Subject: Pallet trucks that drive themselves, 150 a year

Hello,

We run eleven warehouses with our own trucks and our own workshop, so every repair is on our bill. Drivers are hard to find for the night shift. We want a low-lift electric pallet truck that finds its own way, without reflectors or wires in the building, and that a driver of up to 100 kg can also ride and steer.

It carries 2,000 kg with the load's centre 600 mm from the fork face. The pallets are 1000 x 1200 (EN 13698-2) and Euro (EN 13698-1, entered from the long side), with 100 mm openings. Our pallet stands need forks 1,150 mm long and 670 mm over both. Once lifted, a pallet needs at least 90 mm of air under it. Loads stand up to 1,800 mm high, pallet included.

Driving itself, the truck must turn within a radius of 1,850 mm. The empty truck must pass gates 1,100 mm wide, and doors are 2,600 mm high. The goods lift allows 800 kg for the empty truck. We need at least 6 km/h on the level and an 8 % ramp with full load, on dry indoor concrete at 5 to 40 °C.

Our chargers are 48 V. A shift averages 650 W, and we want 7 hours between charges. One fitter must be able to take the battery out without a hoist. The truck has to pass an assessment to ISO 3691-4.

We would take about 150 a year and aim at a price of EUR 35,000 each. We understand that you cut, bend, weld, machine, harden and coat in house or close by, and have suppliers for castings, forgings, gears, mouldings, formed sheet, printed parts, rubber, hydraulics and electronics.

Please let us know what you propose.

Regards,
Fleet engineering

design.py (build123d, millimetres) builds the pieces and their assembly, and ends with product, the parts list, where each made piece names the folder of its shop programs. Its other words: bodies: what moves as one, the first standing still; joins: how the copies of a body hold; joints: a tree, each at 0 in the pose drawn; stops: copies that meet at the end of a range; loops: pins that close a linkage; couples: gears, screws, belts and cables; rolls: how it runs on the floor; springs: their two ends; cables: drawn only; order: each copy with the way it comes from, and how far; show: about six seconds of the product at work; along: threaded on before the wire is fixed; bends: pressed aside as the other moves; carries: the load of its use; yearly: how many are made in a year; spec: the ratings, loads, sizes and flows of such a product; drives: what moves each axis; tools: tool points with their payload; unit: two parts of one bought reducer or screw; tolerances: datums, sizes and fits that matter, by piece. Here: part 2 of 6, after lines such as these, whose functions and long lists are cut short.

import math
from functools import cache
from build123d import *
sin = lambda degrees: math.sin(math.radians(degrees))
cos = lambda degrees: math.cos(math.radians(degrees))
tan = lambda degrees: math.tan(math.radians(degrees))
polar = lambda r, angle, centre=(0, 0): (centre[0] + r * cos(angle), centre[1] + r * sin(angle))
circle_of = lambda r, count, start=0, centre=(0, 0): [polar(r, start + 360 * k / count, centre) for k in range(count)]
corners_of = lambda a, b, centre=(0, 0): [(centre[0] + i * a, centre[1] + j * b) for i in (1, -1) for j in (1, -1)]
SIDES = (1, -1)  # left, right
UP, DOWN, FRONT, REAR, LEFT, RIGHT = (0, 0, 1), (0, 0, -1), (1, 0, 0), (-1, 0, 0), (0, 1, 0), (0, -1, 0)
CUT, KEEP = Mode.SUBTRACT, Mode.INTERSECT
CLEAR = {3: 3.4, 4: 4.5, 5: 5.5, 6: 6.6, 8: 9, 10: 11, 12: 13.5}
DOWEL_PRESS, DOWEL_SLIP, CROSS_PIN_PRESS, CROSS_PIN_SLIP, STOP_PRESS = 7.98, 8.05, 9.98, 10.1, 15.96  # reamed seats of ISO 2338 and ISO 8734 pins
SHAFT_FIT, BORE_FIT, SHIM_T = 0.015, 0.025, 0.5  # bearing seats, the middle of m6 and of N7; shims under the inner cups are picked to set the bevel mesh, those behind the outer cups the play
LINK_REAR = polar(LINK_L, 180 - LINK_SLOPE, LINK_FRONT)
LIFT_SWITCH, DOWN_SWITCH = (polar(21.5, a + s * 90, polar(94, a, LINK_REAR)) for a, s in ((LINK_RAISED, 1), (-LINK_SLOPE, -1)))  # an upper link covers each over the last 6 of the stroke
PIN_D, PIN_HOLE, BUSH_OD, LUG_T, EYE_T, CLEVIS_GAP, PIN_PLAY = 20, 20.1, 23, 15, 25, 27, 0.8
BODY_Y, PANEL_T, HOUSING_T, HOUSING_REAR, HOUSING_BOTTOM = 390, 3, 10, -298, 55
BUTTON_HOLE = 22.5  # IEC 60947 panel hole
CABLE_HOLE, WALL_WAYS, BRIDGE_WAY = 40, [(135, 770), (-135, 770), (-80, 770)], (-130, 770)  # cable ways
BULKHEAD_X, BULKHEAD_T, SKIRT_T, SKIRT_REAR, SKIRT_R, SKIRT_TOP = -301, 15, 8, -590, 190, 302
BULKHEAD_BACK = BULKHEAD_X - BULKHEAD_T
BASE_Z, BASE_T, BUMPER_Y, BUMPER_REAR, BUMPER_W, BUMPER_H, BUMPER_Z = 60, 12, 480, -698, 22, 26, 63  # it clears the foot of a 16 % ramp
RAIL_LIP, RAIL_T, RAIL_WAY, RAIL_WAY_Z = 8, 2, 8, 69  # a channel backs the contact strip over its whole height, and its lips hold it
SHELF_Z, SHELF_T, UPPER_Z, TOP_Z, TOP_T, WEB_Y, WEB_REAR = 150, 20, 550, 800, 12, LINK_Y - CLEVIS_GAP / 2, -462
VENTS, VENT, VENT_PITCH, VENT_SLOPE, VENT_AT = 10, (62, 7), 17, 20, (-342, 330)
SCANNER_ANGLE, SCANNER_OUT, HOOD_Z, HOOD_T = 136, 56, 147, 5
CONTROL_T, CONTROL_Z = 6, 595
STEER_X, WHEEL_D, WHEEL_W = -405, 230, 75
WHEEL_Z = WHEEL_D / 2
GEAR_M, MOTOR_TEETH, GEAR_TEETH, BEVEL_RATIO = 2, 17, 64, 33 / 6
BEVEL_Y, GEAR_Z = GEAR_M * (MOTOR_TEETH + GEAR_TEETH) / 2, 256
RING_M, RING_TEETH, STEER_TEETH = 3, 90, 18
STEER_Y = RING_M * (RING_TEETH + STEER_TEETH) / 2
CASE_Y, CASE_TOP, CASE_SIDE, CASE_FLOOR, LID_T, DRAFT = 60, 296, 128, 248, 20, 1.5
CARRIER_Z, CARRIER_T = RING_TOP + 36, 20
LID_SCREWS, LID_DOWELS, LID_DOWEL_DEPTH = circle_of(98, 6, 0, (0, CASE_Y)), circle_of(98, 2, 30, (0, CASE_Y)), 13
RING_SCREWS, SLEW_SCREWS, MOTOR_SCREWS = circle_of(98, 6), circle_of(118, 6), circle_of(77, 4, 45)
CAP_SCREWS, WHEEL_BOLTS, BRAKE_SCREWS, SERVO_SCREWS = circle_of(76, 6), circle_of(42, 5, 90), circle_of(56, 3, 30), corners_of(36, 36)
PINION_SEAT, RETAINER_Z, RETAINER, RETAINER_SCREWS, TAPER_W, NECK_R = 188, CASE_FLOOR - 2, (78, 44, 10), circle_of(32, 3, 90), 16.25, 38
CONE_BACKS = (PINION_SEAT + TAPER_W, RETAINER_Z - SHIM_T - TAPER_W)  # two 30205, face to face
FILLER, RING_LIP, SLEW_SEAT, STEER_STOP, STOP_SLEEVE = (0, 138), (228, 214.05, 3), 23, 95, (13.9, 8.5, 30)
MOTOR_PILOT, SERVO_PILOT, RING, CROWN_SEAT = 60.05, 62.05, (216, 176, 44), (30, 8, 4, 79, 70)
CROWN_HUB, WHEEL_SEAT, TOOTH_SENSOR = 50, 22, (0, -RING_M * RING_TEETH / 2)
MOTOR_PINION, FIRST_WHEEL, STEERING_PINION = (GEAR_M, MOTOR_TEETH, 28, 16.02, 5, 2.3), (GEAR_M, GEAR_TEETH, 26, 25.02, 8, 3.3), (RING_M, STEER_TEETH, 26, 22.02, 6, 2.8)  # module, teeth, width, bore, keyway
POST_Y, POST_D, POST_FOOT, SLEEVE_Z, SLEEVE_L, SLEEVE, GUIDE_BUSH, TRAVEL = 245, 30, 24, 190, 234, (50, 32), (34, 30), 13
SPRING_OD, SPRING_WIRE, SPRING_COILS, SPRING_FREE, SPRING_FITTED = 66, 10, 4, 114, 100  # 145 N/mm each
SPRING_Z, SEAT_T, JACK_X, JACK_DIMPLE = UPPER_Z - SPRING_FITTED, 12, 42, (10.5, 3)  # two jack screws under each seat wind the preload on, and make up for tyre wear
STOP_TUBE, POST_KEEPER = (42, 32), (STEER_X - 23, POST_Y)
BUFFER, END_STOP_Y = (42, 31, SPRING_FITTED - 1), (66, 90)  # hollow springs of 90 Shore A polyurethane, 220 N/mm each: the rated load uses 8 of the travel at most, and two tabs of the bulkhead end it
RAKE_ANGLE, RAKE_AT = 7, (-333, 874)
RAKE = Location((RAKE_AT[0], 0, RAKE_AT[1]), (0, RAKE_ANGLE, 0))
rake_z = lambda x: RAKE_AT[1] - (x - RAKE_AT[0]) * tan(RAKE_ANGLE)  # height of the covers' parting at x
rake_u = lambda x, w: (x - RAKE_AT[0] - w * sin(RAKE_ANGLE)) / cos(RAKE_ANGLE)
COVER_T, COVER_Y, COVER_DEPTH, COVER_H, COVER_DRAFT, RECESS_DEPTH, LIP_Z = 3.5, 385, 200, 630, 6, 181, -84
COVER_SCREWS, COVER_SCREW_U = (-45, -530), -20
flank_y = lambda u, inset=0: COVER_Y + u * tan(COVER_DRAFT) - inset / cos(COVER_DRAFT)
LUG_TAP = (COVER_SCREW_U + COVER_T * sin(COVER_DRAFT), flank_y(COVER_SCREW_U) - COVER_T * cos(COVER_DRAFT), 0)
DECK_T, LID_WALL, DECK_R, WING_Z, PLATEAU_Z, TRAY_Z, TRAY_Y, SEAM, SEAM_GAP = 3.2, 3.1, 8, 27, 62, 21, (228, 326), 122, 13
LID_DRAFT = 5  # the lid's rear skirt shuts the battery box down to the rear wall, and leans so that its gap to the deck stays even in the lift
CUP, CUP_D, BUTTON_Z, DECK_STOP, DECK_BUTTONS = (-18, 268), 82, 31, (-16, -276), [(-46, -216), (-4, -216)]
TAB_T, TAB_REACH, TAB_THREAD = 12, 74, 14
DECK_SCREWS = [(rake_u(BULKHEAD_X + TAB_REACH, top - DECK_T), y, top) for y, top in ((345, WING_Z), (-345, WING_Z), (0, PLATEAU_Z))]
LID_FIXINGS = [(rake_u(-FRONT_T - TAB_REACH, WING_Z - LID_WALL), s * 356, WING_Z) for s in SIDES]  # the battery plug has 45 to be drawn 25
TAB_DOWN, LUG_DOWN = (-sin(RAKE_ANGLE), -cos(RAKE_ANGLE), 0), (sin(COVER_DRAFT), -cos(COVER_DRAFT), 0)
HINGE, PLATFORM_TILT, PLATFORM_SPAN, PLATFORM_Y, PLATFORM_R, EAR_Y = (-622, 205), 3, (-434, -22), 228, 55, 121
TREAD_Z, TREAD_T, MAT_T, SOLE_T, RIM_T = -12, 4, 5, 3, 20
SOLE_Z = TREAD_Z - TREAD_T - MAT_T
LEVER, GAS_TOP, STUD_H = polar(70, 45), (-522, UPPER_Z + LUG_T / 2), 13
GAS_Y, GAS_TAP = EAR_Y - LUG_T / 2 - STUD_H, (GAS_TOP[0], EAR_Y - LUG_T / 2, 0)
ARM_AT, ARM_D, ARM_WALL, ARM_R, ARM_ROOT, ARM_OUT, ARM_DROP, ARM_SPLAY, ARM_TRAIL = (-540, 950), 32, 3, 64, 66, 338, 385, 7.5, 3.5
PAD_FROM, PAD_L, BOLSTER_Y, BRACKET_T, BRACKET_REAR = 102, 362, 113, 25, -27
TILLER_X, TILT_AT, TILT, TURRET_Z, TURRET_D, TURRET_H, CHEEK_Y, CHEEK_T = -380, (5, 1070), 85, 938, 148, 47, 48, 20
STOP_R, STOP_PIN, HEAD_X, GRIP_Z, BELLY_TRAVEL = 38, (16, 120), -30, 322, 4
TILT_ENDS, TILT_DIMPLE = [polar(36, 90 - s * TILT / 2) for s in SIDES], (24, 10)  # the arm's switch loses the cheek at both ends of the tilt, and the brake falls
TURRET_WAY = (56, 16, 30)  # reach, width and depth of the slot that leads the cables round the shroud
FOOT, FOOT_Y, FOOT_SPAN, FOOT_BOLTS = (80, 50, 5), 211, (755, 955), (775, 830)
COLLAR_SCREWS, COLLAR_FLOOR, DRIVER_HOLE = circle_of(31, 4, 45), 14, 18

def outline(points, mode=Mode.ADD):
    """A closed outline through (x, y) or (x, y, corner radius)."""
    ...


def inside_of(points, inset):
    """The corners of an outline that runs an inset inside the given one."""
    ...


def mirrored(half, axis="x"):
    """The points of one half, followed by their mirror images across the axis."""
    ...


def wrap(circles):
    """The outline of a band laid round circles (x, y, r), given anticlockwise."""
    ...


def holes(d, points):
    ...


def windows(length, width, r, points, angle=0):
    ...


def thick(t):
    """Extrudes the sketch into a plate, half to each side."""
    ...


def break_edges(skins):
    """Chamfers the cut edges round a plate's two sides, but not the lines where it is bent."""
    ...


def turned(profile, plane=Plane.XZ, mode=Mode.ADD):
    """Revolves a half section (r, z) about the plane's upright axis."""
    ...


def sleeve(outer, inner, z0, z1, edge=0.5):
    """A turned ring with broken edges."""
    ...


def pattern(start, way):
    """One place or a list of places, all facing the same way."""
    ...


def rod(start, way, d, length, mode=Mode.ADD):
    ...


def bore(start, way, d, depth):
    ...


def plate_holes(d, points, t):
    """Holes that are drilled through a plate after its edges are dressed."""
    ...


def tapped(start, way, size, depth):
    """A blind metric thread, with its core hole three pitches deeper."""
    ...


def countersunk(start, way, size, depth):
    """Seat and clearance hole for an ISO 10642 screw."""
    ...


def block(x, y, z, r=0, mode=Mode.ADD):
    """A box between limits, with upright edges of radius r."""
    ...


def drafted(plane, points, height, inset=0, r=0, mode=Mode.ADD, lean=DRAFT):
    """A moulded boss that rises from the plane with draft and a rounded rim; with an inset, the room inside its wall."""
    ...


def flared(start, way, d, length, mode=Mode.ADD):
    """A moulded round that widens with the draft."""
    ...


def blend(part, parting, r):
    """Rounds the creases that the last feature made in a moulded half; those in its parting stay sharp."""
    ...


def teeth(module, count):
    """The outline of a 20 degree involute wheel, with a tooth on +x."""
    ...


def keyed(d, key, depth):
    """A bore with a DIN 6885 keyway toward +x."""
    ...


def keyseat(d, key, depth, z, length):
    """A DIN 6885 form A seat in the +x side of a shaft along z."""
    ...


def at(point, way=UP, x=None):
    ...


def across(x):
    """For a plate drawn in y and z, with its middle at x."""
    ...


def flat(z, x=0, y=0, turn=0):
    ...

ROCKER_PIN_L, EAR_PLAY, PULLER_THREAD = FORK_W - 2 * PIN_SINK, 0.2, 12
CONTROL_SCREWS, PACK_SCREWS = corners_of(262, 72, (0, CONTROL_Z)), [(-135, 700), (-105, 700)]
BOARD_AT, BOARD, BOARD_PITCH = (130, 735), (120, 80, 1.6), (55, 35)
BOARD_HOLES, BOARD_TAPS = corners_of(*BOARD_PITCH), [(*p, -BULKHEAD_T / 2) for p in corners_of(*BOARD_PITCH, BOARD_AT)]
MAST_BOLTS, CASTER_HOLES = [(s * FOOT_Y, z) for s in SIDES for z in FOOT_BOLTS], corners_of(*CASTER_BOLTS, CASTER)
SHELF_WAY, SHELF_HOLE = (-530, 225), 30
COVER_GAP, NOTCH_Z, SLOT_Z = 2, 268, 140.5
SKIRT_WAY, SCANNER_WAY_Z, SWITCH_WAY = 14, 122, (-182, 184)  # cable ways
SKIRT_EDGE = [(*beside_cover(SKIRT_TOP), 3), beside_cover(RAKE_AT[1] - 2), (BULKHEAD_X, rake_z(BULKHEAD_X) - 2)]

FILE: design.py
SKIRT_NOTCH = [(EAR_Y - 11, NOTCH_Z), (EAR_Y - 11, SLOT_Z, 3), (EAR_Y + 8.5, SLOT_Z), (EAR_Y + 8.5, NOTCH_Z), (212, NOTCH_Z, 6), (218, SKIRT_TOP, 3)]
VENT_PLACES = [(VENT_AT[0] + k * VENT_PITCH * tan(RAKE_ANGLE) / 4, VENT_AT[1] + k * VENT_PITCH) for k in range(VENTS)]


def make_skirt():
    with BuildPart() as part:
        with BuildSketch(Plane.XY.offset(BASE_Z)):
            outline(mirrored([(BULKHEAD_X, BODY_Y), (SKIRT_REAR, BODY_Y, SKIRT_R)]))
            outline(mirrored([(BULKHEAD_X, BODY_Y - SKIRT_T), (SKIRT_REAR + SKIRT_T, BODY_Y - SKIRT_T, SKIRT_R - SKIRT_T)]), CUT)
        extrude(amount=RAKE_AT[1] - BASE_Z, dir=UP)
        with BuildSketch(Plane.XZ):
            outline([(SKIRT_REAR, SKIRT_TOP), *SKIRT_EDGE, (BULKHEAD_X, RAKE_AT[1]), (SKIRT_REAR, RAKE_AT[1])])
            with Locations(*VENT_PLACES):
                SlotOverall(*VENT, rotation=VENT_SLOPE)
        extrude(amount=BODY_Y, both=True, mode=CUT)
        with BuildSketch(Plane.YZ.offset(SKIRT_REAR)):
            outline(mirrored([*SKIRT_NOTCH, (230, SKIRT_TOP), (230, RAKE_AT[1])], "y"))
            with Locations(SWITCH_WAY):
                Circle(SKIRT_WAY / 2)
        extrude(amount=2 * SKIRT_T, dir=FRONT, mode=CUT)
        break_edges(part.faces().sort_by(SortBy.AREA)[-10:])  # back, corners and sides, inside and out
        for s in SIDES:
            bore((*polar(SKIRT_R - 2 * SKIRT_T, s * SCANNER_ANGLE, (SKIRT_REAR + SKIRT_R, s * (BODY_Y - SKIRT_R))), SCANNER_WAY_Z), (*polar(1, s * SCANNER_ANGLE), 0), SKIRT_WAY, 3 * SKIRT_T)
    return part.part


def base_plan(grow):
    edge, rear, front = BUMPER_Y - BUMPER_W + grow, BUMPER_REAR + BUMPER_W - grow, BULKHEAD_X - 4 - BUMPER_W + grow
    return [(front, BODY_Y + 0.5), (front, edge, 62 + grow), (rear, edge, 185 + grow)]


def make_base_plate():
    with BuildPart() as part:
        with BuildSketch():
            outline([*mirrored(base_plan(-RAIL_T)), (BULKHEAD_X, -BODY_Y - 0.5), *mirrored([(BULKHEAD_X, -372), (-575, -372, 176)]), (BULKHEAD_X, BODY_Y + 0.5)])
        thick(BASE_T)
        break_edges(part.faces().filter_by(Axis.Z))
    return part.part


def bumper_band(inner, outer):
    outline([*mirrored(base_plan(outer)), *mirrored(base_plan(inner))[::-1]])


RAIL_CORNER = base_plan(-RAIL_T)[2]
RAIL_WAY_AT = flat(RAIL_WAY_Z, *polar(RAIL_CORNER[2], -SCANNER_ANGLE, (RAIL_CORNER[0] + RAIL_CORNER[2], RAIL_CORNER[2] - RAIL_CORNER[1])), -SCANNER_ANGLE)  # x runs outward


def make_bumper_rail():
    with BuildPart() as part:
        with BuildSketch(Plane.XY.offset(BUMPER_Z)):
            bumper_band(-RAIL_T, RAIL_LIP)
        thick(BUMPER_H + 2 * RAIL_T)
        with BuildSketch(Plane.XY.offset(BUMPER_Z)):
            bumper_band(0, BUMPER_W)
        extrude(amount=BUMPER_H / 2, both=True, mode=CUT)
        with Locations(RAIL_WAY_AT * at((0, 0, 0), FRONT)):
            Cylinder(RAIL_WAY / 2, 4 * RAIL_T, mode=CUT)  # for the strip's lead
    return part.part


def make_bumper_strip():
    with BuildPart() as part:
        with BuildSketch():
            bumper_band(0, BUMPER_W)
        thick(BUMPER_H)
        with BuildSketch(mode=Mode.PRIVATE) as foot:
            bumper_band(0, RAIL_LIP)
        fillet(part.edges().filter_by(Plane.XY).filter_by(lambda e: foot.sketch.distance_to(e @ 0.5) > math.hypot(BUMPER_H / 2, RAIL_LIP)), 5)
    return part.part


def make_caster_shelf():
    with BuildPart() as part:
        with BuildSketch():
            edge, rear = BODY_Y - SKIRT_T, SKIRT_REAR + SKIRT_T
            outline([(BULKHEAD_BACK, 180), (BULKHEAD_BACK, edge), (rear, edge, SKIRT_R - SKIRT_T), (rear, EAR_Y + 10), (-545, EAR_Y + 10, 6), (-496, 180, 20)])  # its tongue backs the hinge lug
            holes(10, CASTER_HOLES)
            holes(POST_FOOT, [(STEER_X, POST_Y)])
            holes(SHELF_HOLE, [SHELF_WAY])
        thick(SHELF_T)
    return part.part


WEB_UNIT = (-385, 615)
WEB_SCREWS = [(WEB_UNIT[0] + s * 52, WEB_UNIT[1]) for s in SIDES]


def make_web():
    with BuildPart() as part:
        with BuildSketch():
            outline([(BULKHEAD_BACK, SHELF_Z + SHELF_T), (BULKHEAD_BACK, TOP_Z - TOP_T), (WEB_REAR, TOP_Z - TOP_T), (WEB_REAR, SHELF_Z + SHELF_T)])
            holes(PIN_HOLE, [LINK_REAR])
            holes(5, WEB_SCREWS)
            holes(12, [LIFT_SWITCH])
            windows(70, 200, 25, [(-390, 400)])
        thick(LUG_T)
    return part.part


def make_spring_shelf():
    with BuildPart() as part:
        with BuildSketch():
            inner, stud = WEB_Y - LUG_T, GAS_Y + STUD_H
            outline([(BULKHEAD_BACK, 214), (BULKHEAD_BACK, inner), (-490, inner, 10), (GAS_TOP[0] - 12, 215, 10), (GAS_TOP[0] - 12, stud, 3), (GAS_TOP[0] + 14, stud, 3), (-475, 214, 15)])
            holes(POST_D + 0.1, [(STEER_X, POST_Y)])
            holes(8, [POST_KEEPER])
        thick(LUG_T)
        tapped(GAS_TAP, LEFT, 8, 14)
    return part.part


TILLER_SCREWS, ANGLE_SCREWS = circle_of(50, 4, 45), circle_of(32, 2, 90)
COMPUTER_AT, SAFETY_AT, RACK_H, RACK_SCREWS = (-392, 128), (-392, -128), 44, [(-38, 40), (-38, -40)]  # both slide out to the rear, under the bolster, once the fascia is off
TOP_SCREWS, FASCIA_SCREWS = [(c[0] + x, c[1] + y) for c in (COMPUTER_AT, SAFETY_AT) for x, y in RACK_SCREWS], [(s * 270, TOP_Z + 8) for s in SIDES]
TOP_HOLES = [(-345, 215), (-345, -215), (STEER_X, POST_Y), (STEER_X, -POST_Y)]


def make_top_plate():
    with BuildPart() as part:
        with BuildSketch():
            outline(mirrored([(BULKHEAD_BACK, 372), (-385, 372, 10), (-475, 296, 20), (-515, 200, 40)]))
            holes(46, [(TILLER_X, 0)])
            holes(CLEAR[8], [(TILLER_X + x, y) for x, y in TILLER_SCREWS])
            holes(4, [(TILLER_X + x, y) for x, y in ANGLE_SCREWS])
            holes(CLEAR[5], TOP_SCREWS)
            holes(CABLE_HOLE, TOP_HOLES)
        thick(TOP_T)
    return part.part


def make_fascia():
    with BuildPart() as part:
        with BuildSketch():
            outline(mirrored([(296, TOP_Z), (296, rake_z(WEB_REAR) - 2, 3)], "y"))
            holes(CLEAR[5], FASCIA_SCREWS)
        thick(PANEL_T)
        break_edges(part.faces().filter_by(Axis.Z))
    return part.part


def make_fascia_lug():  # about its screw
    with BuildPart() as part:
        with BuildSketch():
            outline(mirrored([(15, TOP_Z - FASCIA_SCREWS[0][1]), (15, 20, 5)], "y"))
            holes(5, [(0, 0)])
        thick(TAB_T)
    return part.part


ARM_SCREWS, ARM_FLANGE, BRACKET_UNDER = corners_of(15, 15, (0, -49)), 14, -92


def make_arm_bracket():
    """About the guard arms' axis."""
    with BuildPart() as part:
        with BuildSketch():
            foot, front = TOP_Z - ARM_AT[1], WEB_REAR - PANEL_T - ARM_AT[0]
            outline([(front, foot), (front, -72), (24, -72, 5), (24, 26, 12), (BRACKET_REAR, 26, 12), (BRACKET_REAR, BRACKET_UNDER, 6), (10, BRACKET_UNDER, 10), (28, -125, 10), (28, foot)])
            holes(8, ARM_SCREWS)
        thick(BRACKET_T)
    return part.part


def make_cover_bracket(way, drop):
    """About the seat of its screw; its root lies toward way along x, drop under the seat."""
    with BuildPart() as part:
        with BuildSketch():
            a, b, root = way * 10, -way * 10, way * TAB_REACH
            outline([(root, -drop - 28), (root, -drop), (a, -drop + 4, 6), (a, -a * tan(RAKE_ANGLE)), (b, -b * tan(RAKE_ANGLE)), (b, -drop - 6, 6)])
        thick(TAB_T)
        tapped((0, 0, 0), TAB_DOWN, 6, TAB_THREAD)
    return part.part


make_deck_bracket = lambda: make_cover_bracket(-1, 22)
make_lid_bracket = lambda: make_cover_bracket(1, 39)


def make_cover_lug():
    """In the raked frame: it lies on the skirt and under the rear cover's flank."""
    with BuildPart() as part:
        with BuildSketch():
            skirt, rear = BODY_Y - SKIRT_T, COVER_SCREW_U - 12
            outline([(rear, skirt - 24, 4), (rear, flank_y(rear, COVER_T)), (0, flank_y(0, COVER_T)), (2, skirt), (16, skirt), (16, skirt - 24, 4)])
        thick(TAB_T)
        tapped(LUG_TAP, LUG_DOWN, 5, 10)
    return part.part


HOOD_L, HOOD_ROOT, HOOD_TIP, SCANNER_SCREWS = 90, 62, 31, [(SCANNER_OUT, 18), (SCANNER_OUT, -18)]


def make_scanner_hood():
    """x runs outward from the skirt's corner."""
    with BuildPart() as part:
        with BuildSketch():
            outline(mirrored([(-14, HOOD_ROOT), (HOOD_L, HOOD_TIP, 6)]))
            holes(2 * SKIRT_R + 0.4, [(-SKIRT_R, 0)])
            holes(CLEAR[4], SCANNER_SCREWS)
        extrude(amount=HOOD_T, dir=UP)
    return part.part


def make_hood_gusset():
    with BuildPart() as part:
        with BuildSketch():
            outline([(0, BASE_Z), (14, BASE_Z), (14, HOOD_Z - 38, 10), (80, HOOD_Z - 14), (80, HOOD_Z), (0, HOOD_Z)])
        thick(HOOD_T)
    return part.part


TRACTION_UNIT, STEERING_UNIT, CONTACTOR_AT = (-160, CONTROL_Z), (100, CONTROL_Z), (180, CONTROL_Z)
CONTROL_FUSE, CONTROL_FUSE_PITCH = (228, 570), 32  # beside the contactor's supply terminal
CONTROL_FUSE_SCREWS = [(CONTROL_FUSE[0], CONTROL_FUSE[1] + s * CONTROL_FUSE_PITCH) for s in SIDES]
UNIT_SCREWS = [*corners_of(85, 68, TRACTION_UNIT), *[(c[0], c[1] + s * a) for c, a in ((STEERING_UNIT, 68), (CONTACTOR_AT, 45)) for s in SIDES]]


def make_control_panel():
    with BuildPart() as part:
        with BuildSketch():
            with Locations((0, CONTROL_Z)):
                RectangleRounded(550, 166, 8)
            holes(CLEAR[6], CONTROL_SCREWS)
            holes(5, UNIT_SCREWS + CONTROL_FUSE_SCREWS)
        thick(CONTROL_T)
    return part.part


def make_interface_board():
    with BuildPart() as part:
        with BuildSketch():
            RectangleRounded(*BOARD[:2], 3)
            holes(3.2, BOARD_HOLES)
        extrude(amount=BOARD[2])
    return part.part


# ---------------------------------------------------------------- drive unit, about the steering axis
WHEEL_AXIS = Plane((0, 0, WHEEL_Z), x_dir=FRONT, z_dir=LEFT)


def drum(plane, r, low, high):
    """A cast round along the plane's normal, whose ends are drafted from the parting at x = 0."""
    with BuildPart(mode=Mode.PRIVATE) as part:
        with Locations(plane.offset(low)):
            Cylinder(r, high - low, align=(Align.CENTER, Align.CENTER, Align.MIN))
        with BuildSketch(Plane(plane.origin, x_dir=FRONT, z_dir=-plane.y_dir)):
            lean = (r + 1) * tan(DRAFT)
            outline(mirrored([(0, low), (r + 1, low + lean), (r + 1, high - lean), (0, high)], "y"))
        extrude(amount=r + 1, both=True, mode=KEEP)
    return part.part


def case_body(stock=6):
    upper = Plane((0, CASE_Y, 0))
    return [drum(upper, 96, CASE_FLOOR - 13, CASE_TOP), drum(upper, 108, CASE_TOP - 18, CASE_TOP + stock), drum(Plane((0, BEVEL_Y, 0)), NECK_R, WHEEL_Z, CASE_FLOOR),
            drum(WHEEL_AXIS, 75, 44, CASE_SIDE - 2), drum(WHEEL_AXIS, 84, CASE_SIDE - 16, CASE_SIDE + stock), drum(WHEEL_AXIS, 39, 12, 50)]


CASE_ROOMS = [((0, CASE_Y, CASE_FLOOR), UP, 178, CASE_TOP - CASE_FLOOR), ((0, BEVEL_Y, 170), UP, 44, 80), ((0, 53, WHEEL_Z), LEFT, 133, CASE_SIDE - 53), ((0, 10, WHEEL_Z), LEFT, 46, 45)]
CASE_SEATS = [((0, BEVEL_Y, PINION_SEAT - SHIM_T), UP, 52 - BORE_FIT, 62), ((0, 10, WHEEL_Z), LEFT, 52, 14), ((0, WHEEL_SEAT - SHIM_T, WHEEL_Z), LEFT, 62 - BORE_FIT, 33), ((0, CASE_SIDE - 8, WHEEL_Z), LEFT, 137, 8),
              ((0, BEVEL_Y, RETAINER_Z), UP, RETAINER[0] + 2, 3)]  # 30205, seal, 30206, cap, retainer


def make_gear_case():
    with BuildPart() as part:
        add(case_body())
        block((-120, 120), (-60, 180), (CASE_TOP, CASE_TOP + 10), mode=CUT)
        bore((0, CASE_SIDE, WHEEL_Z), LEFT, 180, 10)
        for room in CASE_ROOMS + CASE_SEATS:
            bore(*room)
        tapped([(x, y, CASE_TOP) for x, y in LID_SCREWS], DOWN, 8, 12)
        tapped([(x, BEVEL_Y + y, RETAINER_Z) for x, y in RETAINER_SCREWS], DOWN, 6, 13)
        bore([(x, y, CASE_TOP) for x, y in LID_DOWELS], DOWN, DOWEL_PRESS, 10)
        tapped([(x, CASE_SIDE, WHEEL_Z + z) for x, z in CAP_SCREWS], RIGHT, 6, 12)
    return part.part


def make_case_lid():
    with BuildPart() as part:
        with BuildSketch():
            wrap([(0, 0, 112), (0, CASE_Y, 108)])
            holes(MOTOR_PILOT, [(0, 0)])
            holes(8, RING_SCREWS + MOTOR_SCREWS)
            holes(10, [FILLER])
        extrude(amount=LID_T, dir=UP)
        countersunk([(x, y, LID_T) for x, y in LID_SCREWS], DOWN, 8, LID_T)
        bore([(x, y, 0) for x, y in LID_DOWELS], UP, DOWEL_SLIP, LID_DOWEL_DEPTH)
    return part.part


def make_pinion_retainer():
    with BuildPart() as part:
        with BuildSketch():
            Circle(RETAINER[0] / 2)
            holes(RETAINER[1], [(0, 0)])
        extrude(amount=RETAINER[2], dir=UP)
        countersunk([(x, y, RETAINER[2]) for x, y in RETAINER_SCREWS], DOWN, 6, RETAINER[2])
    return part.part


OIL_PLUG = (0, 50)


def make_case_cap():
    """z runs along the wheel's axis, from the wheel's middle."""
    with BuildPart() as part:
        z, seat, floor = CASE_SIDE, (52 - BORE_FIT) / 2, 118 + TAPER_W + SHIM_T
        turned([(0, z + 20), (22, z + 20), (22, floor), (seat, floor), (seat, z - 9.5), (26.5, z - 10), (34, z - 10), (34, z - 6), (67.5, z - 6), (68.47, z - 5), (68.47, z), (84, z), (84, z + 9), (83, z + 10), (36, z + 10), (32, z + 25), (0, z + 25)])
        bore([(x, y, z) for x, y in CAP_SCREWS], UP, CLEAR[6], 10)
        bore((*OIL_PLUG, z - 6), UP, 10, 16)
    return part.part


SHAFT_SEATS, WHEEL_WEB = [(38, 10, 22), (30 + SHAFT_FIT, 22, 118), (25 + SHAFT_FIT, 118, 133)], -15  # ground for the seal, 30206 and 30205


def make_wheel_shaft():
    with BuildPart() as part:
        land, wide, narrow = (d / 2 for d, _, _ in SHAFT_SEATS)
        turned([(0, -12), (24, -12), (25, -11), (25, -2), (55, -2), (55, 10), (land, 10), (land, 21), (18.5, 22), (wide, 22), (wide, 117), (14, 118), (narrow, 118), (narrow, 132.5), (12, 133), (0, 133)])
        bore([(x, y, -2) for x, y in WHEEL_BOLTS], UP, 12, 12)
        tapped((0, 0, 133), DOWN, 10, 20)
        keyseat(*CROWN_SEAT)
    return part.part


def make_drive_wheel():
    with BuildPart() as part:
        r, w = WHEEL_D / 2, WHEEL_W / 2
        turned([(25.05, WHEEL_WEB), (78, WHEEL_WEB), (84, -w), (r, -w, 6), (r, w, 6), (84, w), (80, -2), (25.05, -2)])
        bore([(x, y, WHEEL_WEB) for x, y in WHEEL_BOLTS], UP, CLEAR[12], 14)
    return part.part


def make_crown_wheel():
    with BuildPart() as part:
        face = lambda r: (r, BEVEL_Y + 0.5 + r / BEVEL_RATIO)
        hub = CROWN_HUB / 2  # 6.3 of wall over the keyway's corners; the ends are relieved for the bearings' cages
        turned([(0, 39.25), (21, 39.25), (hub, 42), (hub, 94, 2), (40, 94), face(42), face(64), (64, 108), (hub, 110), (hub, 115), (21, 118), (0, 118)])
        with BuildSketch():
            Circle(15.02)
            Rectangle(18.3, 8, align=(Align.MIN, Align.CENTER))
        extrude(amount=120, mode=CUT)
    return part.part


def make_bevel_pinion():
    with BuildPart() as part:
        flank, top, shoulder, seat = lambda r: (r / BEVEL_RATIO, WHEEL_Z + r), GEAR_Z + 28, CONE_BACKS[0] - 15, (25 + SHAFT_FIT) / 2
        turned([(0, WHEEL_Z + 42), flank(42), flank(66), (15.5, WHEEL_Z + 66), (15.5, shoulder), (seat, shoulder), (seat, RETAINER_Z), (12.5, RETAINER_Z + 1), (12.5, top), (11.95, top), (11.95, top + 1.3), (12.5, top + 1.3), (12.5, top + 5), (0, top + 5)])
        keyseat(25, 8, 4, GEAR_Z + 15, 22)
    return part.part


def make_gear(module, count, width, hole, key, depth):
    with BuildPart() as part:
        with BuildSketch():
            teeth(module, count)
            keyed(hole, key, depth)
        extrude(amount=width, dir=UP)
    return part.part


make_motor_pinion = lambda: make_gear(*MOTOR_PINION)
make_steering_pinion = lambda: make_gear(*STEERING_PINION)
make_first_wheel = lambda: make_gear(*FIRST_WHEEL)


def make_ring_gear():
    with BuildPart() as part:
        hub, hole, height = RING
        with BuildSketch(Plane.XY.offset(height / 2)):
            teeth(RING_M, RING_TEETH)
        extrude(amount=height / 2, dir=UP)
        rod((0, 0, 0), UP, hub, height / 2)
        rod((0, 0, height), UP, RING_LIP[0], RING_LIP[2])  # the lip centres it on the slewing ring
        bore((0, 0, height), UP, *RING_LIP[1:])
        bore((0, 0, 0), UP, hole, height)
        bore([(x, y, 0) for x, y in RING_SCREWS], UP, CLEAR[8], height)
    return part.part


def make_spacer(outer, inner, length):
    with BuildPart() as part:
        sleeve(outer, inner, 0, length)
    return part.part


make_bearing_spacer = lambda: make_spacer(32, 25.2, CONE_BACKS[1] - CONE_BACKS[0])
make_gear_spacer = lambda: make_spacer(32, 25.2, GEAR_Z + 2 - CONE_BACKS[1] - 15)
make_post_spacer = lambda: make_spacer(47, 40.2, HOUSING_H - 36)
make_steering_stop = lambda: make_ring(*STOP_SLEEVE)
make_droop_stop = lambda: make_ring(*STOP_TUBE, SLEEVE_Z - TRAVEL - SHELF_Z - SHELF_T)
make_bump_stop = lambda: make_ring(*BUFFER)


JACKS = [(k * JACK_X, s * POST_Y) for s in SIDES for k in SIDES]


def make_carrier_plate():
    with BuildPart() as part:
        with BuildSketch():
            Circle(138)
            outline(mirrored([(s * (JACK_X + 14), POST_Y + 33, 20) for s in (-1, 1)]))
            holes(218, [(0, 0)])
            for s in SIDES:  # lugs that the steering stop meets past the controller's range
                outline([(*polar(s * aside, s * STEER_STOP + 90, polar(r, s * STEER_STOP)), *rounded) for r, aside, *rounded in ((112, 7), (88, 7, 2), (88, 27, 6), (112, 27))])
            holes(SERVO_PILOT, [(0, STEER_Y)])
            holes(SLEEVE[0] + 0.4, [(0, s * POST_Y) for s in SIDES])
            holes(10, JACKS)
            holes(12, [TOOTH_SENSOR])
            holes(CLEAR[8], SLEW_SCREWS)
            holes(6, [(x, y + STEER_Y) for x, y in SERVO_SCREWS])
        extrude(amount=CARRIER_T, dir=UP)
    return part.part


def make_carrier_sleeve():
    """The seats of its two bushes are reamed in line after welding."""
    with BuildPart() as part:
        add(make_ring(*SLEEVE, SLEEVE_L))
        for z, way in ((0, UP), (SLEEVE_L, DOWN)):
            bore((0, 0, z), way, GUIDE_BUSH[0], GUIDE_BUSH[1] + 2)
            with pattern((0, 0, z + way[2] * (GUIDE_BUSH[1] + 2)), way):
                Cone(GUIDE_BUSH[0] / 2, SLEEVE[1] / 2, 0.6, align=(Align.CENTER, Align.CENTER, Align.MIN), mode=CUT)
            with pattern((0, 0, z), way):
                Cone(GUIDE_BUSH[0] / 2 + 0.5, GUIDE_BUSH[0] / 2, 0.5, align=(Align.CENTER, Align.CENTER, Align.MIN), mode=CUT)
    return part.part


def make_spring_seat():
    with BuildPart() as part:
        with BuildSketch():
            wrap([(JACK_X, 0, 12), (0, 0, SPRING_OD / 2), (-JACK_X, 0, 12), (0, 0, SPRING_OD / 2)])
            holes(POST_D + 0.6, [(0, 0)])
        extrude(amount=SEAT_T, dir=UP)
        bore([(s * JACK_X, 0, 0) for s in SIDES], UP, *JACK_DIMPLE)
    return part.part


def make_guide_post():
    """Foot and top stand in holes that are reamed in line after welding."""
    with BuildPart() as part:
        r, pilot, foot, top = POST_D / 2, POST_FOOT / 2 - 0.03, SHELF_Z + SHELF_T, UPPER_Z + LUG_T
        turned([(0, foot - 18), (pilot - 1, foot - 18), (pilot, foot - 17), (pilot, foot), (r - 0.5, foot), (r, foot + 0.5), (r, top - 0.5), (r - 0.5, top), (0, top)])
        tapped((0, 0, top), DOWN, 8, PULLER_THREAD)  # drawn out by this
    return part.part


def make_drive_spring():
    with BuildPart() as part:
        rod((0, 0, 0), UP, SPRING_OD, SPRING_FITTED)
        bore((0, 0, 0), UP, SPRING_OD - 2 * SPRING_WIRE, SPRING_FITTED)
    return part.part


# ---------------------------------------------------------------- formed covers, in the raked frame; inset 0 is the outside
def pebble(half, inset):
    """A rounded body about points and their mirror images."""
    with BuildPart(mode=Mode.PRIVATE) as part:
        ConvexPolyhedron([(x, s * y, z) for x, y, z in half for s in SIDES])
        offset(amount=DECK_R - inset, kind=Kind.ARC)
    return part.part


def hollow_in(plane, plan, depth, inset, slope=45):
    """The room of a recess with sloping walls, whose floor lies in the plane."""
    with BuildPart(mode=Mode.PRIVATE) as part:
        for height, grow in ((-inset, inset * tan(slope / 2)), (depth, depth / tan(slope) + inset / sin(slope))):
            with BuildSketch(plane.offset(height)):
                outline(inside_of(plan, -grow))
        loft(ruled=True)
    return part.part


def wing_points(plan, foot=-12):
    """Foot and crown of the deck's sloping rim, for a plan of (x, y, shift of x, shift of y)."""
    return [(x, y, foot) for x, y, _, _ in plan] + [(x + a, y + b, WING_Z - DECK_R) for x, y, a, b in plan]


def deck_body(inset):
    with BuildPart() as part:
        add(pebble(wing_points([(170, 381, 0, -17), (-52, 381, 7, -17), (-130, 303, 17, -7)]), inset))
        top = PLATEAU_Z - DECK_R
        add(pebble([(150, 217, -12), (-170, 153, -12), (150, 165, top), (-160, 103, top)], inset))
        add(hollow_in(Plane.XY.offset(44), mirrored([(-30, 62), (-40, 72), (-124, 72), (-134, 62)]), 20, inset), mode=CUT)
        fillet(part.faces().sort_by(Axis.Z)[-1].inner_wires()[0].edges(), DECK_R - inset)
        for s in SIDES:
            tray = [(-90, 182), (-80, 172), (34, 192), (70, TRAY_Y[0]), (SEAM + 30, TRAY_Y[0]), (SEAM + 30, TRAY_Y[1]), (-48, TRAY_Y[1]), (-90, 284)]
            add(hollow_in(Plane.XY.offset(TRAY_Z), [(x, s * y) for x, y in tray], 7, inset), mode=CUT)
        pad = [(-66, 198, 16), (13, 198, 16), (22, 312, 34), (-54, 312, 34)]  # it raises the buttons out of the right tray
        add(hollow_in(Plane((0, 0, BUTTON_Z), x_dir=FRONT, z_dir=DOWN), pad, 16, -inset, 60))
    return part.part


TURRET_HOLE = (rake_u(TILLER_X, 50), 0)
FOOT_NOTCH = (rake_u(BULKHEAD_X, WING_Z) - 4, FOOT[1] / 2 + 4)


def make_deck():
    with BuildPart() as part:
        add(deck_body(0))
        add(deck_body(DECK_T), mode=CUT)
        block((-200, SEAM), (-BODY_Y, BODY_Y), (0, 100), mode=KEEP)
        with BuildSketch():
            for spot, d in ((TURRET_HOLE, TURRET_D + 10), (CUP, CUP_D + 0.5), *((p, BUTTON_HOLE) for p in (DECK_STOP, *DECK_BUTTONS)), *((p[:2], 8) for p in DECK_SCREWS)):
                with Locations(spot):
                    Circle(d / 2)
            for s in SIDES:
                outline([(FOOT_NOTCH[0], s * FOOT_Y + FOOT_NOTCH[1], 6), (FOOT_NOTCH[0], s * FOOT_Y - FOOT_NOTCH[1], 6), (SEAM + 20, s * FOOT_Y - FOOT_NOTCH[1]), (SEAM + 20, s * FOOT_Y + FOOT_NOTCH[1])])
        extrude(amount=100, dir=UP, mode=CUT)
    return part.part

def lid_body(inset):
    with BuildPart() as part:
        back = lambda w: SEAM + SEAM_GAP + DECK_R / cos(LID_DRAFT) + w * tan(LID_DRAFT)
        foot, crown, top = -12, WING_Z - DECK_R, 50
        add(pebble(wing_points([(back(foot), 387, back(crown) - back(foot), -17), (338, 387, -17, -17)], foot), inset))
        add(pebble([(back(foot), 218, foot), (312, 226, foot), (back(top), 172, top), (312, 204.6, 15)], inset))
        add(hollow_in(Plane.XY.offset(42), mirrored([(172, 18), (178, 24), (184, 24), (190, 18)]), 24, inset, 35), mode=CUT)  # finger grip
        for s in SIDES:
            tray = [(152, TRAY_Y[0]), (272, TRAY_Y[0]), (272, TRAY_Y[1] - 10), (262, TRAY_Y[1]), (152, TRAY_Y[1])]
            add(hollow_in(Plane.XY.offset(TRAY_Z), [(x, s * y) for x, y in tray], 7, inset), mode=CUT)
    return part.part


def make_battery_lid():
    with BuildPart() as part:
        add(lid_body(0))
        add(lid_body(LID_WALL), mode=CUT)
        block((SEAM, 360), (-400, 400), (0, 100), mode=KEEP)
        bore([(x, y, 0) for x, y, _ in LID_FIXINGS], UP, 8, 100)
    return part.part


def cover_body(inset, front=20, low=-COVER_H - 20, high=20):
    with BuildPart() as part:
        with BuildSketch(Plane.XY.offset(low)):
            flank = lambda u: (u, flank_y(u))
            outline(mirrored([flank(front + 10), (*flank(22 - COVER_DEPTH), 168), (-COVER_DEPTH - 2, 0, 1200)]))
            if inset:
                offset(amount=-inset)
        extrude(amount=high - low, dir=UP)
        split(bisect_by=Plane.YZ.offset(front), keep=Keep.BOTTOM)
        for s in SIDES:  # the shoulders lean in to meet the deck's corners
            split(bisect_by=Plane((-92, s * 346, 0), z_dir=(-1, s, 0.24)).offset(-inset), keep=Keep.BOTTOM)
        panel = mirrored([(130, -556), (148, -538), (158, -284), (192, -244), (340, -234), (340, -142)], "y")
        add(hollow_in(Plane((-RECESS_DEPTH, 0, 0), x_dir=RIGHT, z_dir=REAR), panel, 21.5, inset, 22), mode=CUT)
    return part.part


COVER_NOTCH, COVER_TONGUE, TRIM_R = (68, 150, 22), 200, 11  # the notches for the platform's ears, and the half width of what hangs into the skirt
COVER_FOOT = SKIRT_TOP + 3
COVER_TOP_EDGE = [(296, 20), (286, LIP_Z, 30)]


def cover_seat(s, w):
    """Where a screw bears on the rear cover's flank."""
    return at((COVER_SCREW_U, s * flank_y(COVER_SCREW_U), w), (-sin(COVER_DRAFT), s * cos(COVER_DRAFT), 0), (cos(COVER_DRAFT), s * sin(COVER_DRAFT), 0))


def make_rear_cover():
    with BuildPart() as part:
        add(cover_body(0))
        add(cover_body(COVER_T), mode=CUT)
        with BuildSketch(Plane.YZ):
            outline(mirrored([(400, -COVER_H), (400, -1)], "y"))
            outline(mirrored(COVER_TOP_EDGE, "y"), CUT)
            inner, outer, high = COVER_NOTCH
            windows(outer - inner, 2 * high, TRIM_R, [(s * (inner + outer) / 2, -COVER_H) for s in SIDES])
        extrude(amount=COVER_DEPTH + 10, dir=REAR, mode=KEEP)
        with BuildSketch(Plane(RAKE.inverse() * across(BULKHEAD_X))):  # its sides end level, over the skirt
            for s in SIDES:
                outline([(s * COVER_TONGUE, COVER_FOOT, TRIM_R), (s * 400, COVER_FOOT), (s * 400, SHELF_Z), (s * COVER_TONGUE, SHELF_Z)])
        extrude(amount=-400, mode=CUT)
        with Locations(*[cover_seat(s, w) for s in SIDES for w in COVER_SCREWS]):
            Cylinder(3.5, 20, mode=CUT)
    return part.part


def make_cup():
    with BuildPart() as part:
        r = CUP_D / 2
        turned([(0, -58), (r - 4, -58, 6), (r, -8), (r, 0), (r + 6, 0), (r + 6, 3, 2), (r - 2, 3, 1), (r - 2, -8), (r - 6, -56, 4), (0, -56)])
    return part.part


# ---------------------------------------------------------------- platform, about its hinge
def platform_plan(inset=0):
    outline(mirrored([(PLATFORM_SPAN[0] + inset, PLATFORM_Y - inset, PLATFORM_R - inset), (PLATFORM_SPAN[1] - inset, PLATFORM_Y - inset, PLATFORM_R - inset)]))
    windows(52, LUG_T + 0.4, 0.5, [(PLATFORM_SPAN[1], s * EAR_Y) for s in SIDES])


def make_platform_rim():
    with BuildPart() as part:
        with BuildSketch():
            platform_plan()
            middle = sum(PLATFORM_SPAN) / 2 - 12
            windows(340, 2 * EAR_Y - 30, 20, [(middle, 0)])
            windows(340, 70, 30, [(middle, s * 172) for s in SIDES])
        extrude(amount=RIM_T, dir=DOWN)
        break_edges(part.faces().filter_by(Axis.Z))
    return part.part


def make_platform_sole():
    with BuildPart() as part:
        with BuildSketch():
            platform_plan(3)
        extrude(amount=SOLE_T, dir=DOWN)
    return part.part


def make_presence_mat():
    with BuildPart() as part:
        with BuildSketch():
            platform_plan(3)
        extrude(amount=MAT_T, dir=DOWN)
    return part.part


GROOVE_W, GROOVE_DEPTH, GROOVE_SLOPE, TREAD_X = 3, 1.5, 33, sum(PLATFORM_SPAN) / 2
CROSS_GROOVES, SIDE_GROOVE_Y = [(0, 86), (54, 61), (100, 33)], 146  # place and half length, from the tread's middle


def groove_arm(i, j, x, y):
    """From a groove's corner slantwise out over the tread's edge, in the quarter (i, j)."""
    length = min((PLATFORM_SPAN[1] - TREAD_X - x) / cos(GROOVE_SLOPE), (PLATFORM_Y - y) / sin(GROOVE_SLOPE)) + GROOVE_W
    return [(TREAD_X + i * a, j * b) for a, b in ((x, y), polar(length, GROOVE_SLOPE, (x, y)))]


GROOVES = [*(groove_arm(i, 1, *p)[::-1] + groove_arm(i, -1, *p) for p in CROSS_GROOVES for i in SIDES), *(groove_arm(1, j, 0, SIDE_GROOVE_Y)[::-1] + groove_arm(-1, j, 0, SIDE_GROOVE_Y)[1:] for j in SIDES)]


def make_tread():
    with BuildPart() as part:
        with BuildSketch():
            platform_plan(3)
        extrude(amount=TREAD_T, dir=DOWN)
        with BuildSketch():
            for groove in GROOVES:
                for a, b in zip(groove, groove[1:]):
                    with Locations(((a[0] + b[0]) / 2, (a[1] + b[1]) / 2)):
                        SlotCenterToCenter(math.dist(a, b), GROOVE_W, rotation=math.degrees(math.atan2(b[1] - a[1], b[0] - a[0])))
        extrude(amount=GROOVE_DEPTH, dir=DOWN, mode=CUT)
    return part.part


def make_platform_ear():
    with BuildPart() as part:
        with BuildSketch():
            notch, under = PLATFORM_SPAN[1] - 26, SOLE_Z - SOLE_T - RIM_T
            heel = lambda z: ((SKIRT_REAR - HINGE[0] - z * sin(PLATFORM_TILT)) / cos(PLATFORM_TILT), z)  # bears on the skirt
            outline([(notch, under), (notch, TREAD_Z + 4, 3), (4, 26, 14), (*polar(19, 80, LEVER), 10), (*polar(19, -15, LEVER), 10), (18, -4, 20), (16, -58, 8), heel(-70), (*heel(-88), 2), (-40, -88, 30), (-260, under - 8), (-260, under)])
        thick(LUG_T)
        break_edges(part.faces().filter_by(Axis.Z))
        plate_holes(BUSH_OD, [(0, 0)], LUG_T)
        plate_holes(8, [LEVER], LUG_T)
    return part.part


# ---------------------------------------------------------------- guard arms, about their axis
ARM_TAP, ARM_TAP_ANGLE, ARM_SWING, GUARD_HOLE, GUARD_SEAT, SOCKET_R, ARM_STUB = ARM_ROOT + 24, 35, 85, 8.1, 21, 25, 30
ARM_TAP_WAYS = [(s * sin(ARM_TAP_ANGLE), 0, -cos(ARM_TAP_ANGLE)) for s in SIDES]
TAP_WAY = lambda trail: (-sin(ARM_TAP_ANGLE + trail), 0, -cos(ARM_TAP_ANGLE + trail))
PAD_FRAME = at((0, ARM_OUT + PAD_FROM * sin(ARM_SPLAY), -PAD_FROM * cos(ARM_SPLAY)), (0, sin(ARM_SPLAY), -cos(ARM_SPLAY)), FRONT)


def make_guard_tube():
    with BuildPart() as part:
        with BuildLine(Plane.YZ) as path:
            FilletPolyline((ARM_ROOT, 0), (ARM_OUT, 0), polar(ARM_DROP, ARM_SPLAY - 90, (ARM_OUT, 0)), radius=ARM_R)
        with BuildSketch(Plane((0, ARM_ROOT, 0), z_dir=LEFT)):
            Circle(ARM_D / 2)
            Circle(ARM_D / 2 - ARM_WALL, mode=CUT)
        sweep(path=path.line)
        for way in ARM_TAP_WAYS:  # one hole for each hand
            bore(Vector(0, ARM_TAP, 0) - Vector(way) * ARM_D, way, GUARD_HOLE, 2 * ARM_D)
    return part.part


PAD_BACK = 22  # the cushion's seat; +y faces the rider


def pad_layers(layers):
    """A smooth body through the pad's outline at (y, inset)."""
    with BuildPart(mode=Mode.PRIVATE) as part:
        for y, inset in layers:
            with BuildSketch(Plane.XZ.offset(-y)):
                r = 34 - inset
                outline(mirrored([(36 - inset, inset, r - 4), (56 - inset, 130, 500 - inset), (56 - inset, 270, 300 - inset), (40 - inset, PAD_L - inset, r)], "y"))
        loft()
    return part.part


def pad_outside():
    with BuildPart() as part:
        add(pad_layers([(PAD_BACK, 0), (0, 2.5), (-18, 9), (-28, 21)]))
        with BuildSketch(Plane.XZ.offset(28)):
            with Locations((0, 195)):
                SlotOverall(280, 26, rotation=90)
        extrude(amount=-3, mode=CUT)
    return part.part


def make_pad_shell():
    with BuildPart() as part:
        add(pad_outside())
        with BuildSketch(Plane.XY.offset(-1)):  # the tube's bed
            r = ARM_D / 2 + 0.05
            wrap([(0, 0, r), (0, 60, r + 60 * sin(DRAFT))])
        extrude(amount=ARM_DROP - PAD_FROM + 3, dir=UP, mode=CUT)
    return part.part


def make_pad_cushion():
    with BuildPart() as part:
        add(pad_layers([(PAD_BACK, 0), (PAD_BACK + 9, 2), (PAD_BACK + 16, 8), (PAD_BACK + 20, 20)]))
    return part.part


BOLSTER_PARTING = Plane.YZ.offset(8)


def bolster_outside():
    with BuildPart() as part:
        x = BOLSTER_PARTING.origin.X
        with BuildSketch(Plane.XZ):
            outline([(44, 6), (30, 42, 22), (-42, 40, 24), (-60, -6, 50), (-38, -101, 16), (x, -103), (70, -101), (70, -64), (27, -60)])
        extrude(amount=BOLSTER_Y, both=True)
        with BuildSketch(Plane.XY.offset(-110)):
            outline(mirrored([(x - 80, BOLSTER_Y - 2), (x, BOLSTER_Y), (x + 80, BOLSTER_Y - 2)]))
        extrude(amount=160, dir=UP, mode=KEEP)
    return part.part


def bolster_moulding():
    with BuildPart() as part:
        add(bolster_outside())
        mouth = Plane((80, 0, 0), x_dir=RIGHT, z_dir=REAR)
        drafted(mouth, mirrored([(108, 33, 8), (108, -97, 4)], "y"), 80 - BRACKET_REAR, mode=CUT)
        drafted(mouth, mirrored([(19, -80), (19, -120)], "y"), 80 - BOLSTER_PARTING.origin.X, mode=CUT)
    return part.part


def make_bolster():
    with BuildPart() as part:
        add(bolster_moulding())
        bore([(0, s * ARM_TAP, 0) for s in SIDES], TAP_WAY(ARM_TRAIL), DRIVER_HOLE, 120)  # for the driver
        bore((0, -BOLSTER_Y, 0), LEFT, ARM_D + 3, 2 * BOLSTER_Y)
    return part.part


# ---------------------------------------------------------------- tiller
HOUSING_H, HOUSING_R, POST_BORE, TURRET_SEAT, SHROUD_SCREW_Z, DOWEL_DEPTH = 122, 62, 24, 18, 88, 16
POST_STOP = (45, 0, HOUSING_H + 9)
TURRET_SCREWS, SWIVEL_STOPS = circle_of(33, 4, 45), [polar(54, s * (90 + math.degrees(math.asin(8 / 54)))) for s in SIDES]


def make_tiller_housing():
    with BuildPart() as part:
        h, r, seat = HOUSING_H, HOUSING_R, (68 - BORE_FIT) / 2
        turned([(34.5, 0), (r, 0), (r, 24), (42, 46), (42, h - 44), (r, h - 22), (r, h), (34.5, h), (seat, h - 0.5), (seat, h - 15), (31, h - 15), (31, 21), (seat, 21), (seat, 0.5)])  # N7 seats of two 6008
        tapped([(x, y, 0) for x, y in TILLER_SCREWS], UP, 8, 15)
        bore([(x, y, h) for x, y in SWIVEL_STOPS], DOWN, DOWEL_PRESS, DOWEL_DEPTH)
    return part.part


def make_tiller_post():
    with BuildPart() as part:
        h, top, r = HOUSING_H, TURRET_Z - TOP_Z, 19.99  # a g6 slide for the bearings, between shoulder and circlip
        turned([(POST_BORE / 2, -42), (17, -42), (17.5, -41.5), (17.5, 0), (r, 1), (r, 4.15), (18.75, 4.15), (18.75, 6), (r, 6), (r, h), (23, h), (23, h + 2), (45, h + 2), (45, top), (POST_BORE / 2, top)])
        bore([(x, y, top) for x, y in TURRET_SCREWS], DOWN, 8, top - h - 2)
        bore(POST_STOP, REAR, DOWEL_PRESS, DOWEL_DEPTH)
    return part.part


TURRET_SECTION = [(POST_BORE / 2, 0), *((TURRET_D / 2 - step, z) for step, z in ((0, 0), (0, 22), (2, 24), (2, TURRET_H - 4), (4, TURRET_H))), (POST_BORE / 2, TURRET_H)]


def make_turret():
    with BuildPart() as part:
        h = TURRET_H
        turned(TURRET_SECTION)
        for x, y in TURRET_SCREWS:
            bore((x, y, 0), UP, CLEAR[8], h)
            bore((x, y, h), DOWN, 15, h - TURRET_SEAT)
        with BuildSketch(Plane.XY.offset(h)):
            with Locations((TURRET_WAY[0] / 2, 0)):
                SlotCenterToCenter(*TURRET_WAY[:2])
        extrude(amount=TURRET_WAY[2], dir=DOWN, mode=CUT)
    return part.part


def make_tiller_cheek():
    """About the tilt pin."""
    with BuildPart() as part:
        with BuildSketch():
            foot = TURRET_Z + TURRET_H - TILT_AT[1]
            outline(mirrored([(26, foot), (54, -20, 40), (42, 56, 42)], "y"))
            holes(PIN_HOLE, [(0, 0)])
            holes(STOP_PRESS, [(0, -STOP_R)])
        thick(CHEEK_T)
        bore([(*p, CHEEK_T / 2) for p in TILT_ENDS], DOWN, *TILT_DIMPLE)
    return part.part


ARM_PIN, HEAD_FIXINGS = (0, STOP_R), (135, 205)
TONGUE = (HEAD_X - 16, HEAD_X + 16)


def make_tiller_arm():
    with BuildPart() as part:
        with BuildSketch():
            Circle(48)
            outline([(-40, 0), (30, 0), (TONGUE[1], 100, 40), (TONGUE[1], 225, 5), (TONGUE[0], 225, 5), (TONGUE[0], 60)])
            low, high = 270 - TILT, 270  # the stop pin runs in this gap
            r = STOP_PIN[0] / 2
            gap = [polar(r, high + 90, polar(27, high)), polar(r, high + 90, polar(70, high)), polar(90, (low + high) / 2), polar(r, low - 90, polar(70, low)), polar(r, low - 90, polar(27, low)), polar(29, (low + high) / 2)]
            outline(gap, CUT)
            holes(32.3, [(0, 0)])
            holes(DOWEL_PRESS, [ARM_PIN])
            holes(12, TILT_ENDS[:1])
        thick(LUG_T)
        tapped([(TONGUE[1], z, 0) for z in HEAD_FIXINGS], REAR, 6, 14)
        tapped((TONGUE[0], SHROUD_SCREW_Z, 0), FRONT, 5, 12)
    return part.part


make_tiller_hub = lambda: make_spacer(32, BUSH_OD, 2 * CHEEK_Y - 1)


def shroud_body(inset):
    with BuildPart(mode=Mode.PRIVATE) as part:
        for z, x0, x1, y in ((-46, -62, 54, 46), (10, -63, 58, 46), (52, -60, 44, 44), (80, -56, 14, 34), (106, -56, -4, 26)):
            with BuildSketch(Plane.XY.offset(z + (inset and (z > 100) - (z < 0)))):
                outline([(x, s * (y - inset), 10 - inset) for x, s in ((x0 + inset, -1), (x1 - inset, -1), (x1 - inset, 1), (x0 + inset, 1))])
        loft(ruled=True)
    return part.part


def make_tiller_shroud():
    with BuildPart() as part:
        add(shroud_body(0))
        add(shroud_body(3), mode=CUT)
        block((-48, 70), (-50, 50), (-50, 18), mode=CUT)
        bore((0, -50, 0), LEFT, 94, 100)
        rod((TONGUE[0], 0, SHROUD_SCREW_Z), REAR, 14, 9)
        countersunk((-56, 0, SHROUD_SCREW_Z), FRONT, 5, 10)
    return part.part


HEAD_JOINTS = [(s * y, z) for s in SIDES for y, z in ((60, 165), (160, 212), (120, 313))]
KEY_Z, DISPLAY_Z, ROCKER_KEY_Z, THROTTLE_Y, THROTTLE_SET, THROTTLE_FLAT = 176, 260, 296, (37, 62), 128, 3
SHELL_T, POD, TONGUE_SEAT = 3.5, {1: 46, -1: 42}, 20
CORNER_R, ROOT_R, SHUT_OFF = 2, 1, 4  # in both moulded heads: inside corners, the roots of bosses, and the lean of the notches in their rims
EDGE_R = CORNER_R + SHELL_T
head_parting = lambda s: Plane((0, 0, 0), x_dir=(0, s, 0), z_dir=(s, 0, 0))


def tiller_head(s, inset=0):
    """Half of the twin-loop head, from the parting x = 0 toward s."""
    with BuildPart(mode=Mode.PRIVATE) as part:
        parting, grip = head_parting(s), THROTTLE_Y[1] + 2
        loop = [(48, 112, 40), (189, 196, 50), (198, 300, 62), (100, GRIP_Z + 16, 100), (grip, GRIP_Z + 16, 12), (grip, GRIP_Z - 14, 12), (92, GRIP_Z - 14, 70), (166, 278, 30), (168, 242, 12), (140, 236, 14)]
        drafted(parting, mirrored(loop, "y"), 15, inset, 10)
        for y, low, high, half in ((-150, 198, 226, 12), (-30, 128, 262, 27), (30, 128, 262, 27), (150, 198, 226, 12)):  # hand guards
            with BuildSketch(Plane.XZ.offset(y)):
                outline([(0, low + inset), (s * (half - inset), low + 2 + inset, 8 - inset), (s * (half - inset), high - 2 - inset, 8 - inset), (0, high - inset)])
        loft(ruled=True)
        blend(part, parting, CORNER_R)
        with BuildPart(mode=Mode.PRIVATE) as pod:
            drafted(parting, mirrored([(THROTTLE_Y[0] - 1, 108, 8), (THROTTLE_Y[0] - 1, GRIP_Z + 26, 8)], "y"), POD[s], inset, EDGE_R)
            chin = Plane((s * 26, 0, 108), z_dir=(s, 0, -0.38)).offset(-inset)
            split(bisect_by=chin, keep=Keep.BOTTOM)
            fillet(pod.faces().filter_by(chin).edges(), EDGE_R - inset)
        add(pod.part)
        blend(part, parting, CORNER_R)
        if s > 0 and not inset:
            flared([(SHELL_T, *p) for p in HEAD_JOINTS], FRONT, 9, 40, CUT)
            flared([(TONGUE_SEAT, 0, z) for z in HEAD_FIXINGS], FRONT, 12.5, 40, CUT)
    return part.part


def head_notches(s):
    """The ways through the rim for the tiller arm with its cables, the belly button and the throttle shaft."""
    with BuildPart(mode=Mode.PRIVATE) as part:
        drafted(head_parting(s), [(s * y, z) for y, z in ((-23, 100), (9.5, 100), (9.5, 120), (-23, 120))], TONGUE[1] - HEAD_X + 0.2, lean=SHUT_OFF)
        rod((0, 0, GRIP_Z), UP, 11, 60)
        rod((0, -THROTTLE_Y[1] - 12, GRIP_Z), LEFT, 8.6, 2 * THROTTLE_Y[1] + 24)
    return part.part


def make_head_half(s):
    """s = 1 is the front half, -1 the half toward the rider."""
    with BuildPart() as part:
        with BuildPart(mode=Mode.PRIVATE) as room:
            add(tiller_head(s, SHELL_T))
            flared([(0, *p) for p in HEAD_JOINTS], (s, 0, 0), 14.5 if s > 0 else 9, 40, CUT)  # bosses
            blend(room, head_parting(s), ROOT_R)
            if s > 0:
                flared([(TONGUE[1] - HEAD_X, 0, z) for z in HEAD_FIXINGS], FRONT, 18.5, 40, CUT)
                blend(room, head_parting(s), ROOT_R)
        add(tiller_head(s))
        add(room.part, mode=CUT)
        add(head_notches(s), mode=CUT)
        for spots, depth in ((HEAD_JOINTS[::3], 19), (HEAD_JOINTS[1::3] + HEAD_JOINTS[2::3], 11.5)):
            bore([(0, *p) for p in spots], (s, 0, 0), CLEAR[4] if s > 0 else 3.3, depth)
        bore([(0, 0, z) for z in (HEAD_FIXINGS if s > 0 else (KEY_Z, DISPLAY_Z, ROCKER_KEY_Z))], (s, 0, 0), CLEAR[6], 50)
    return part.part
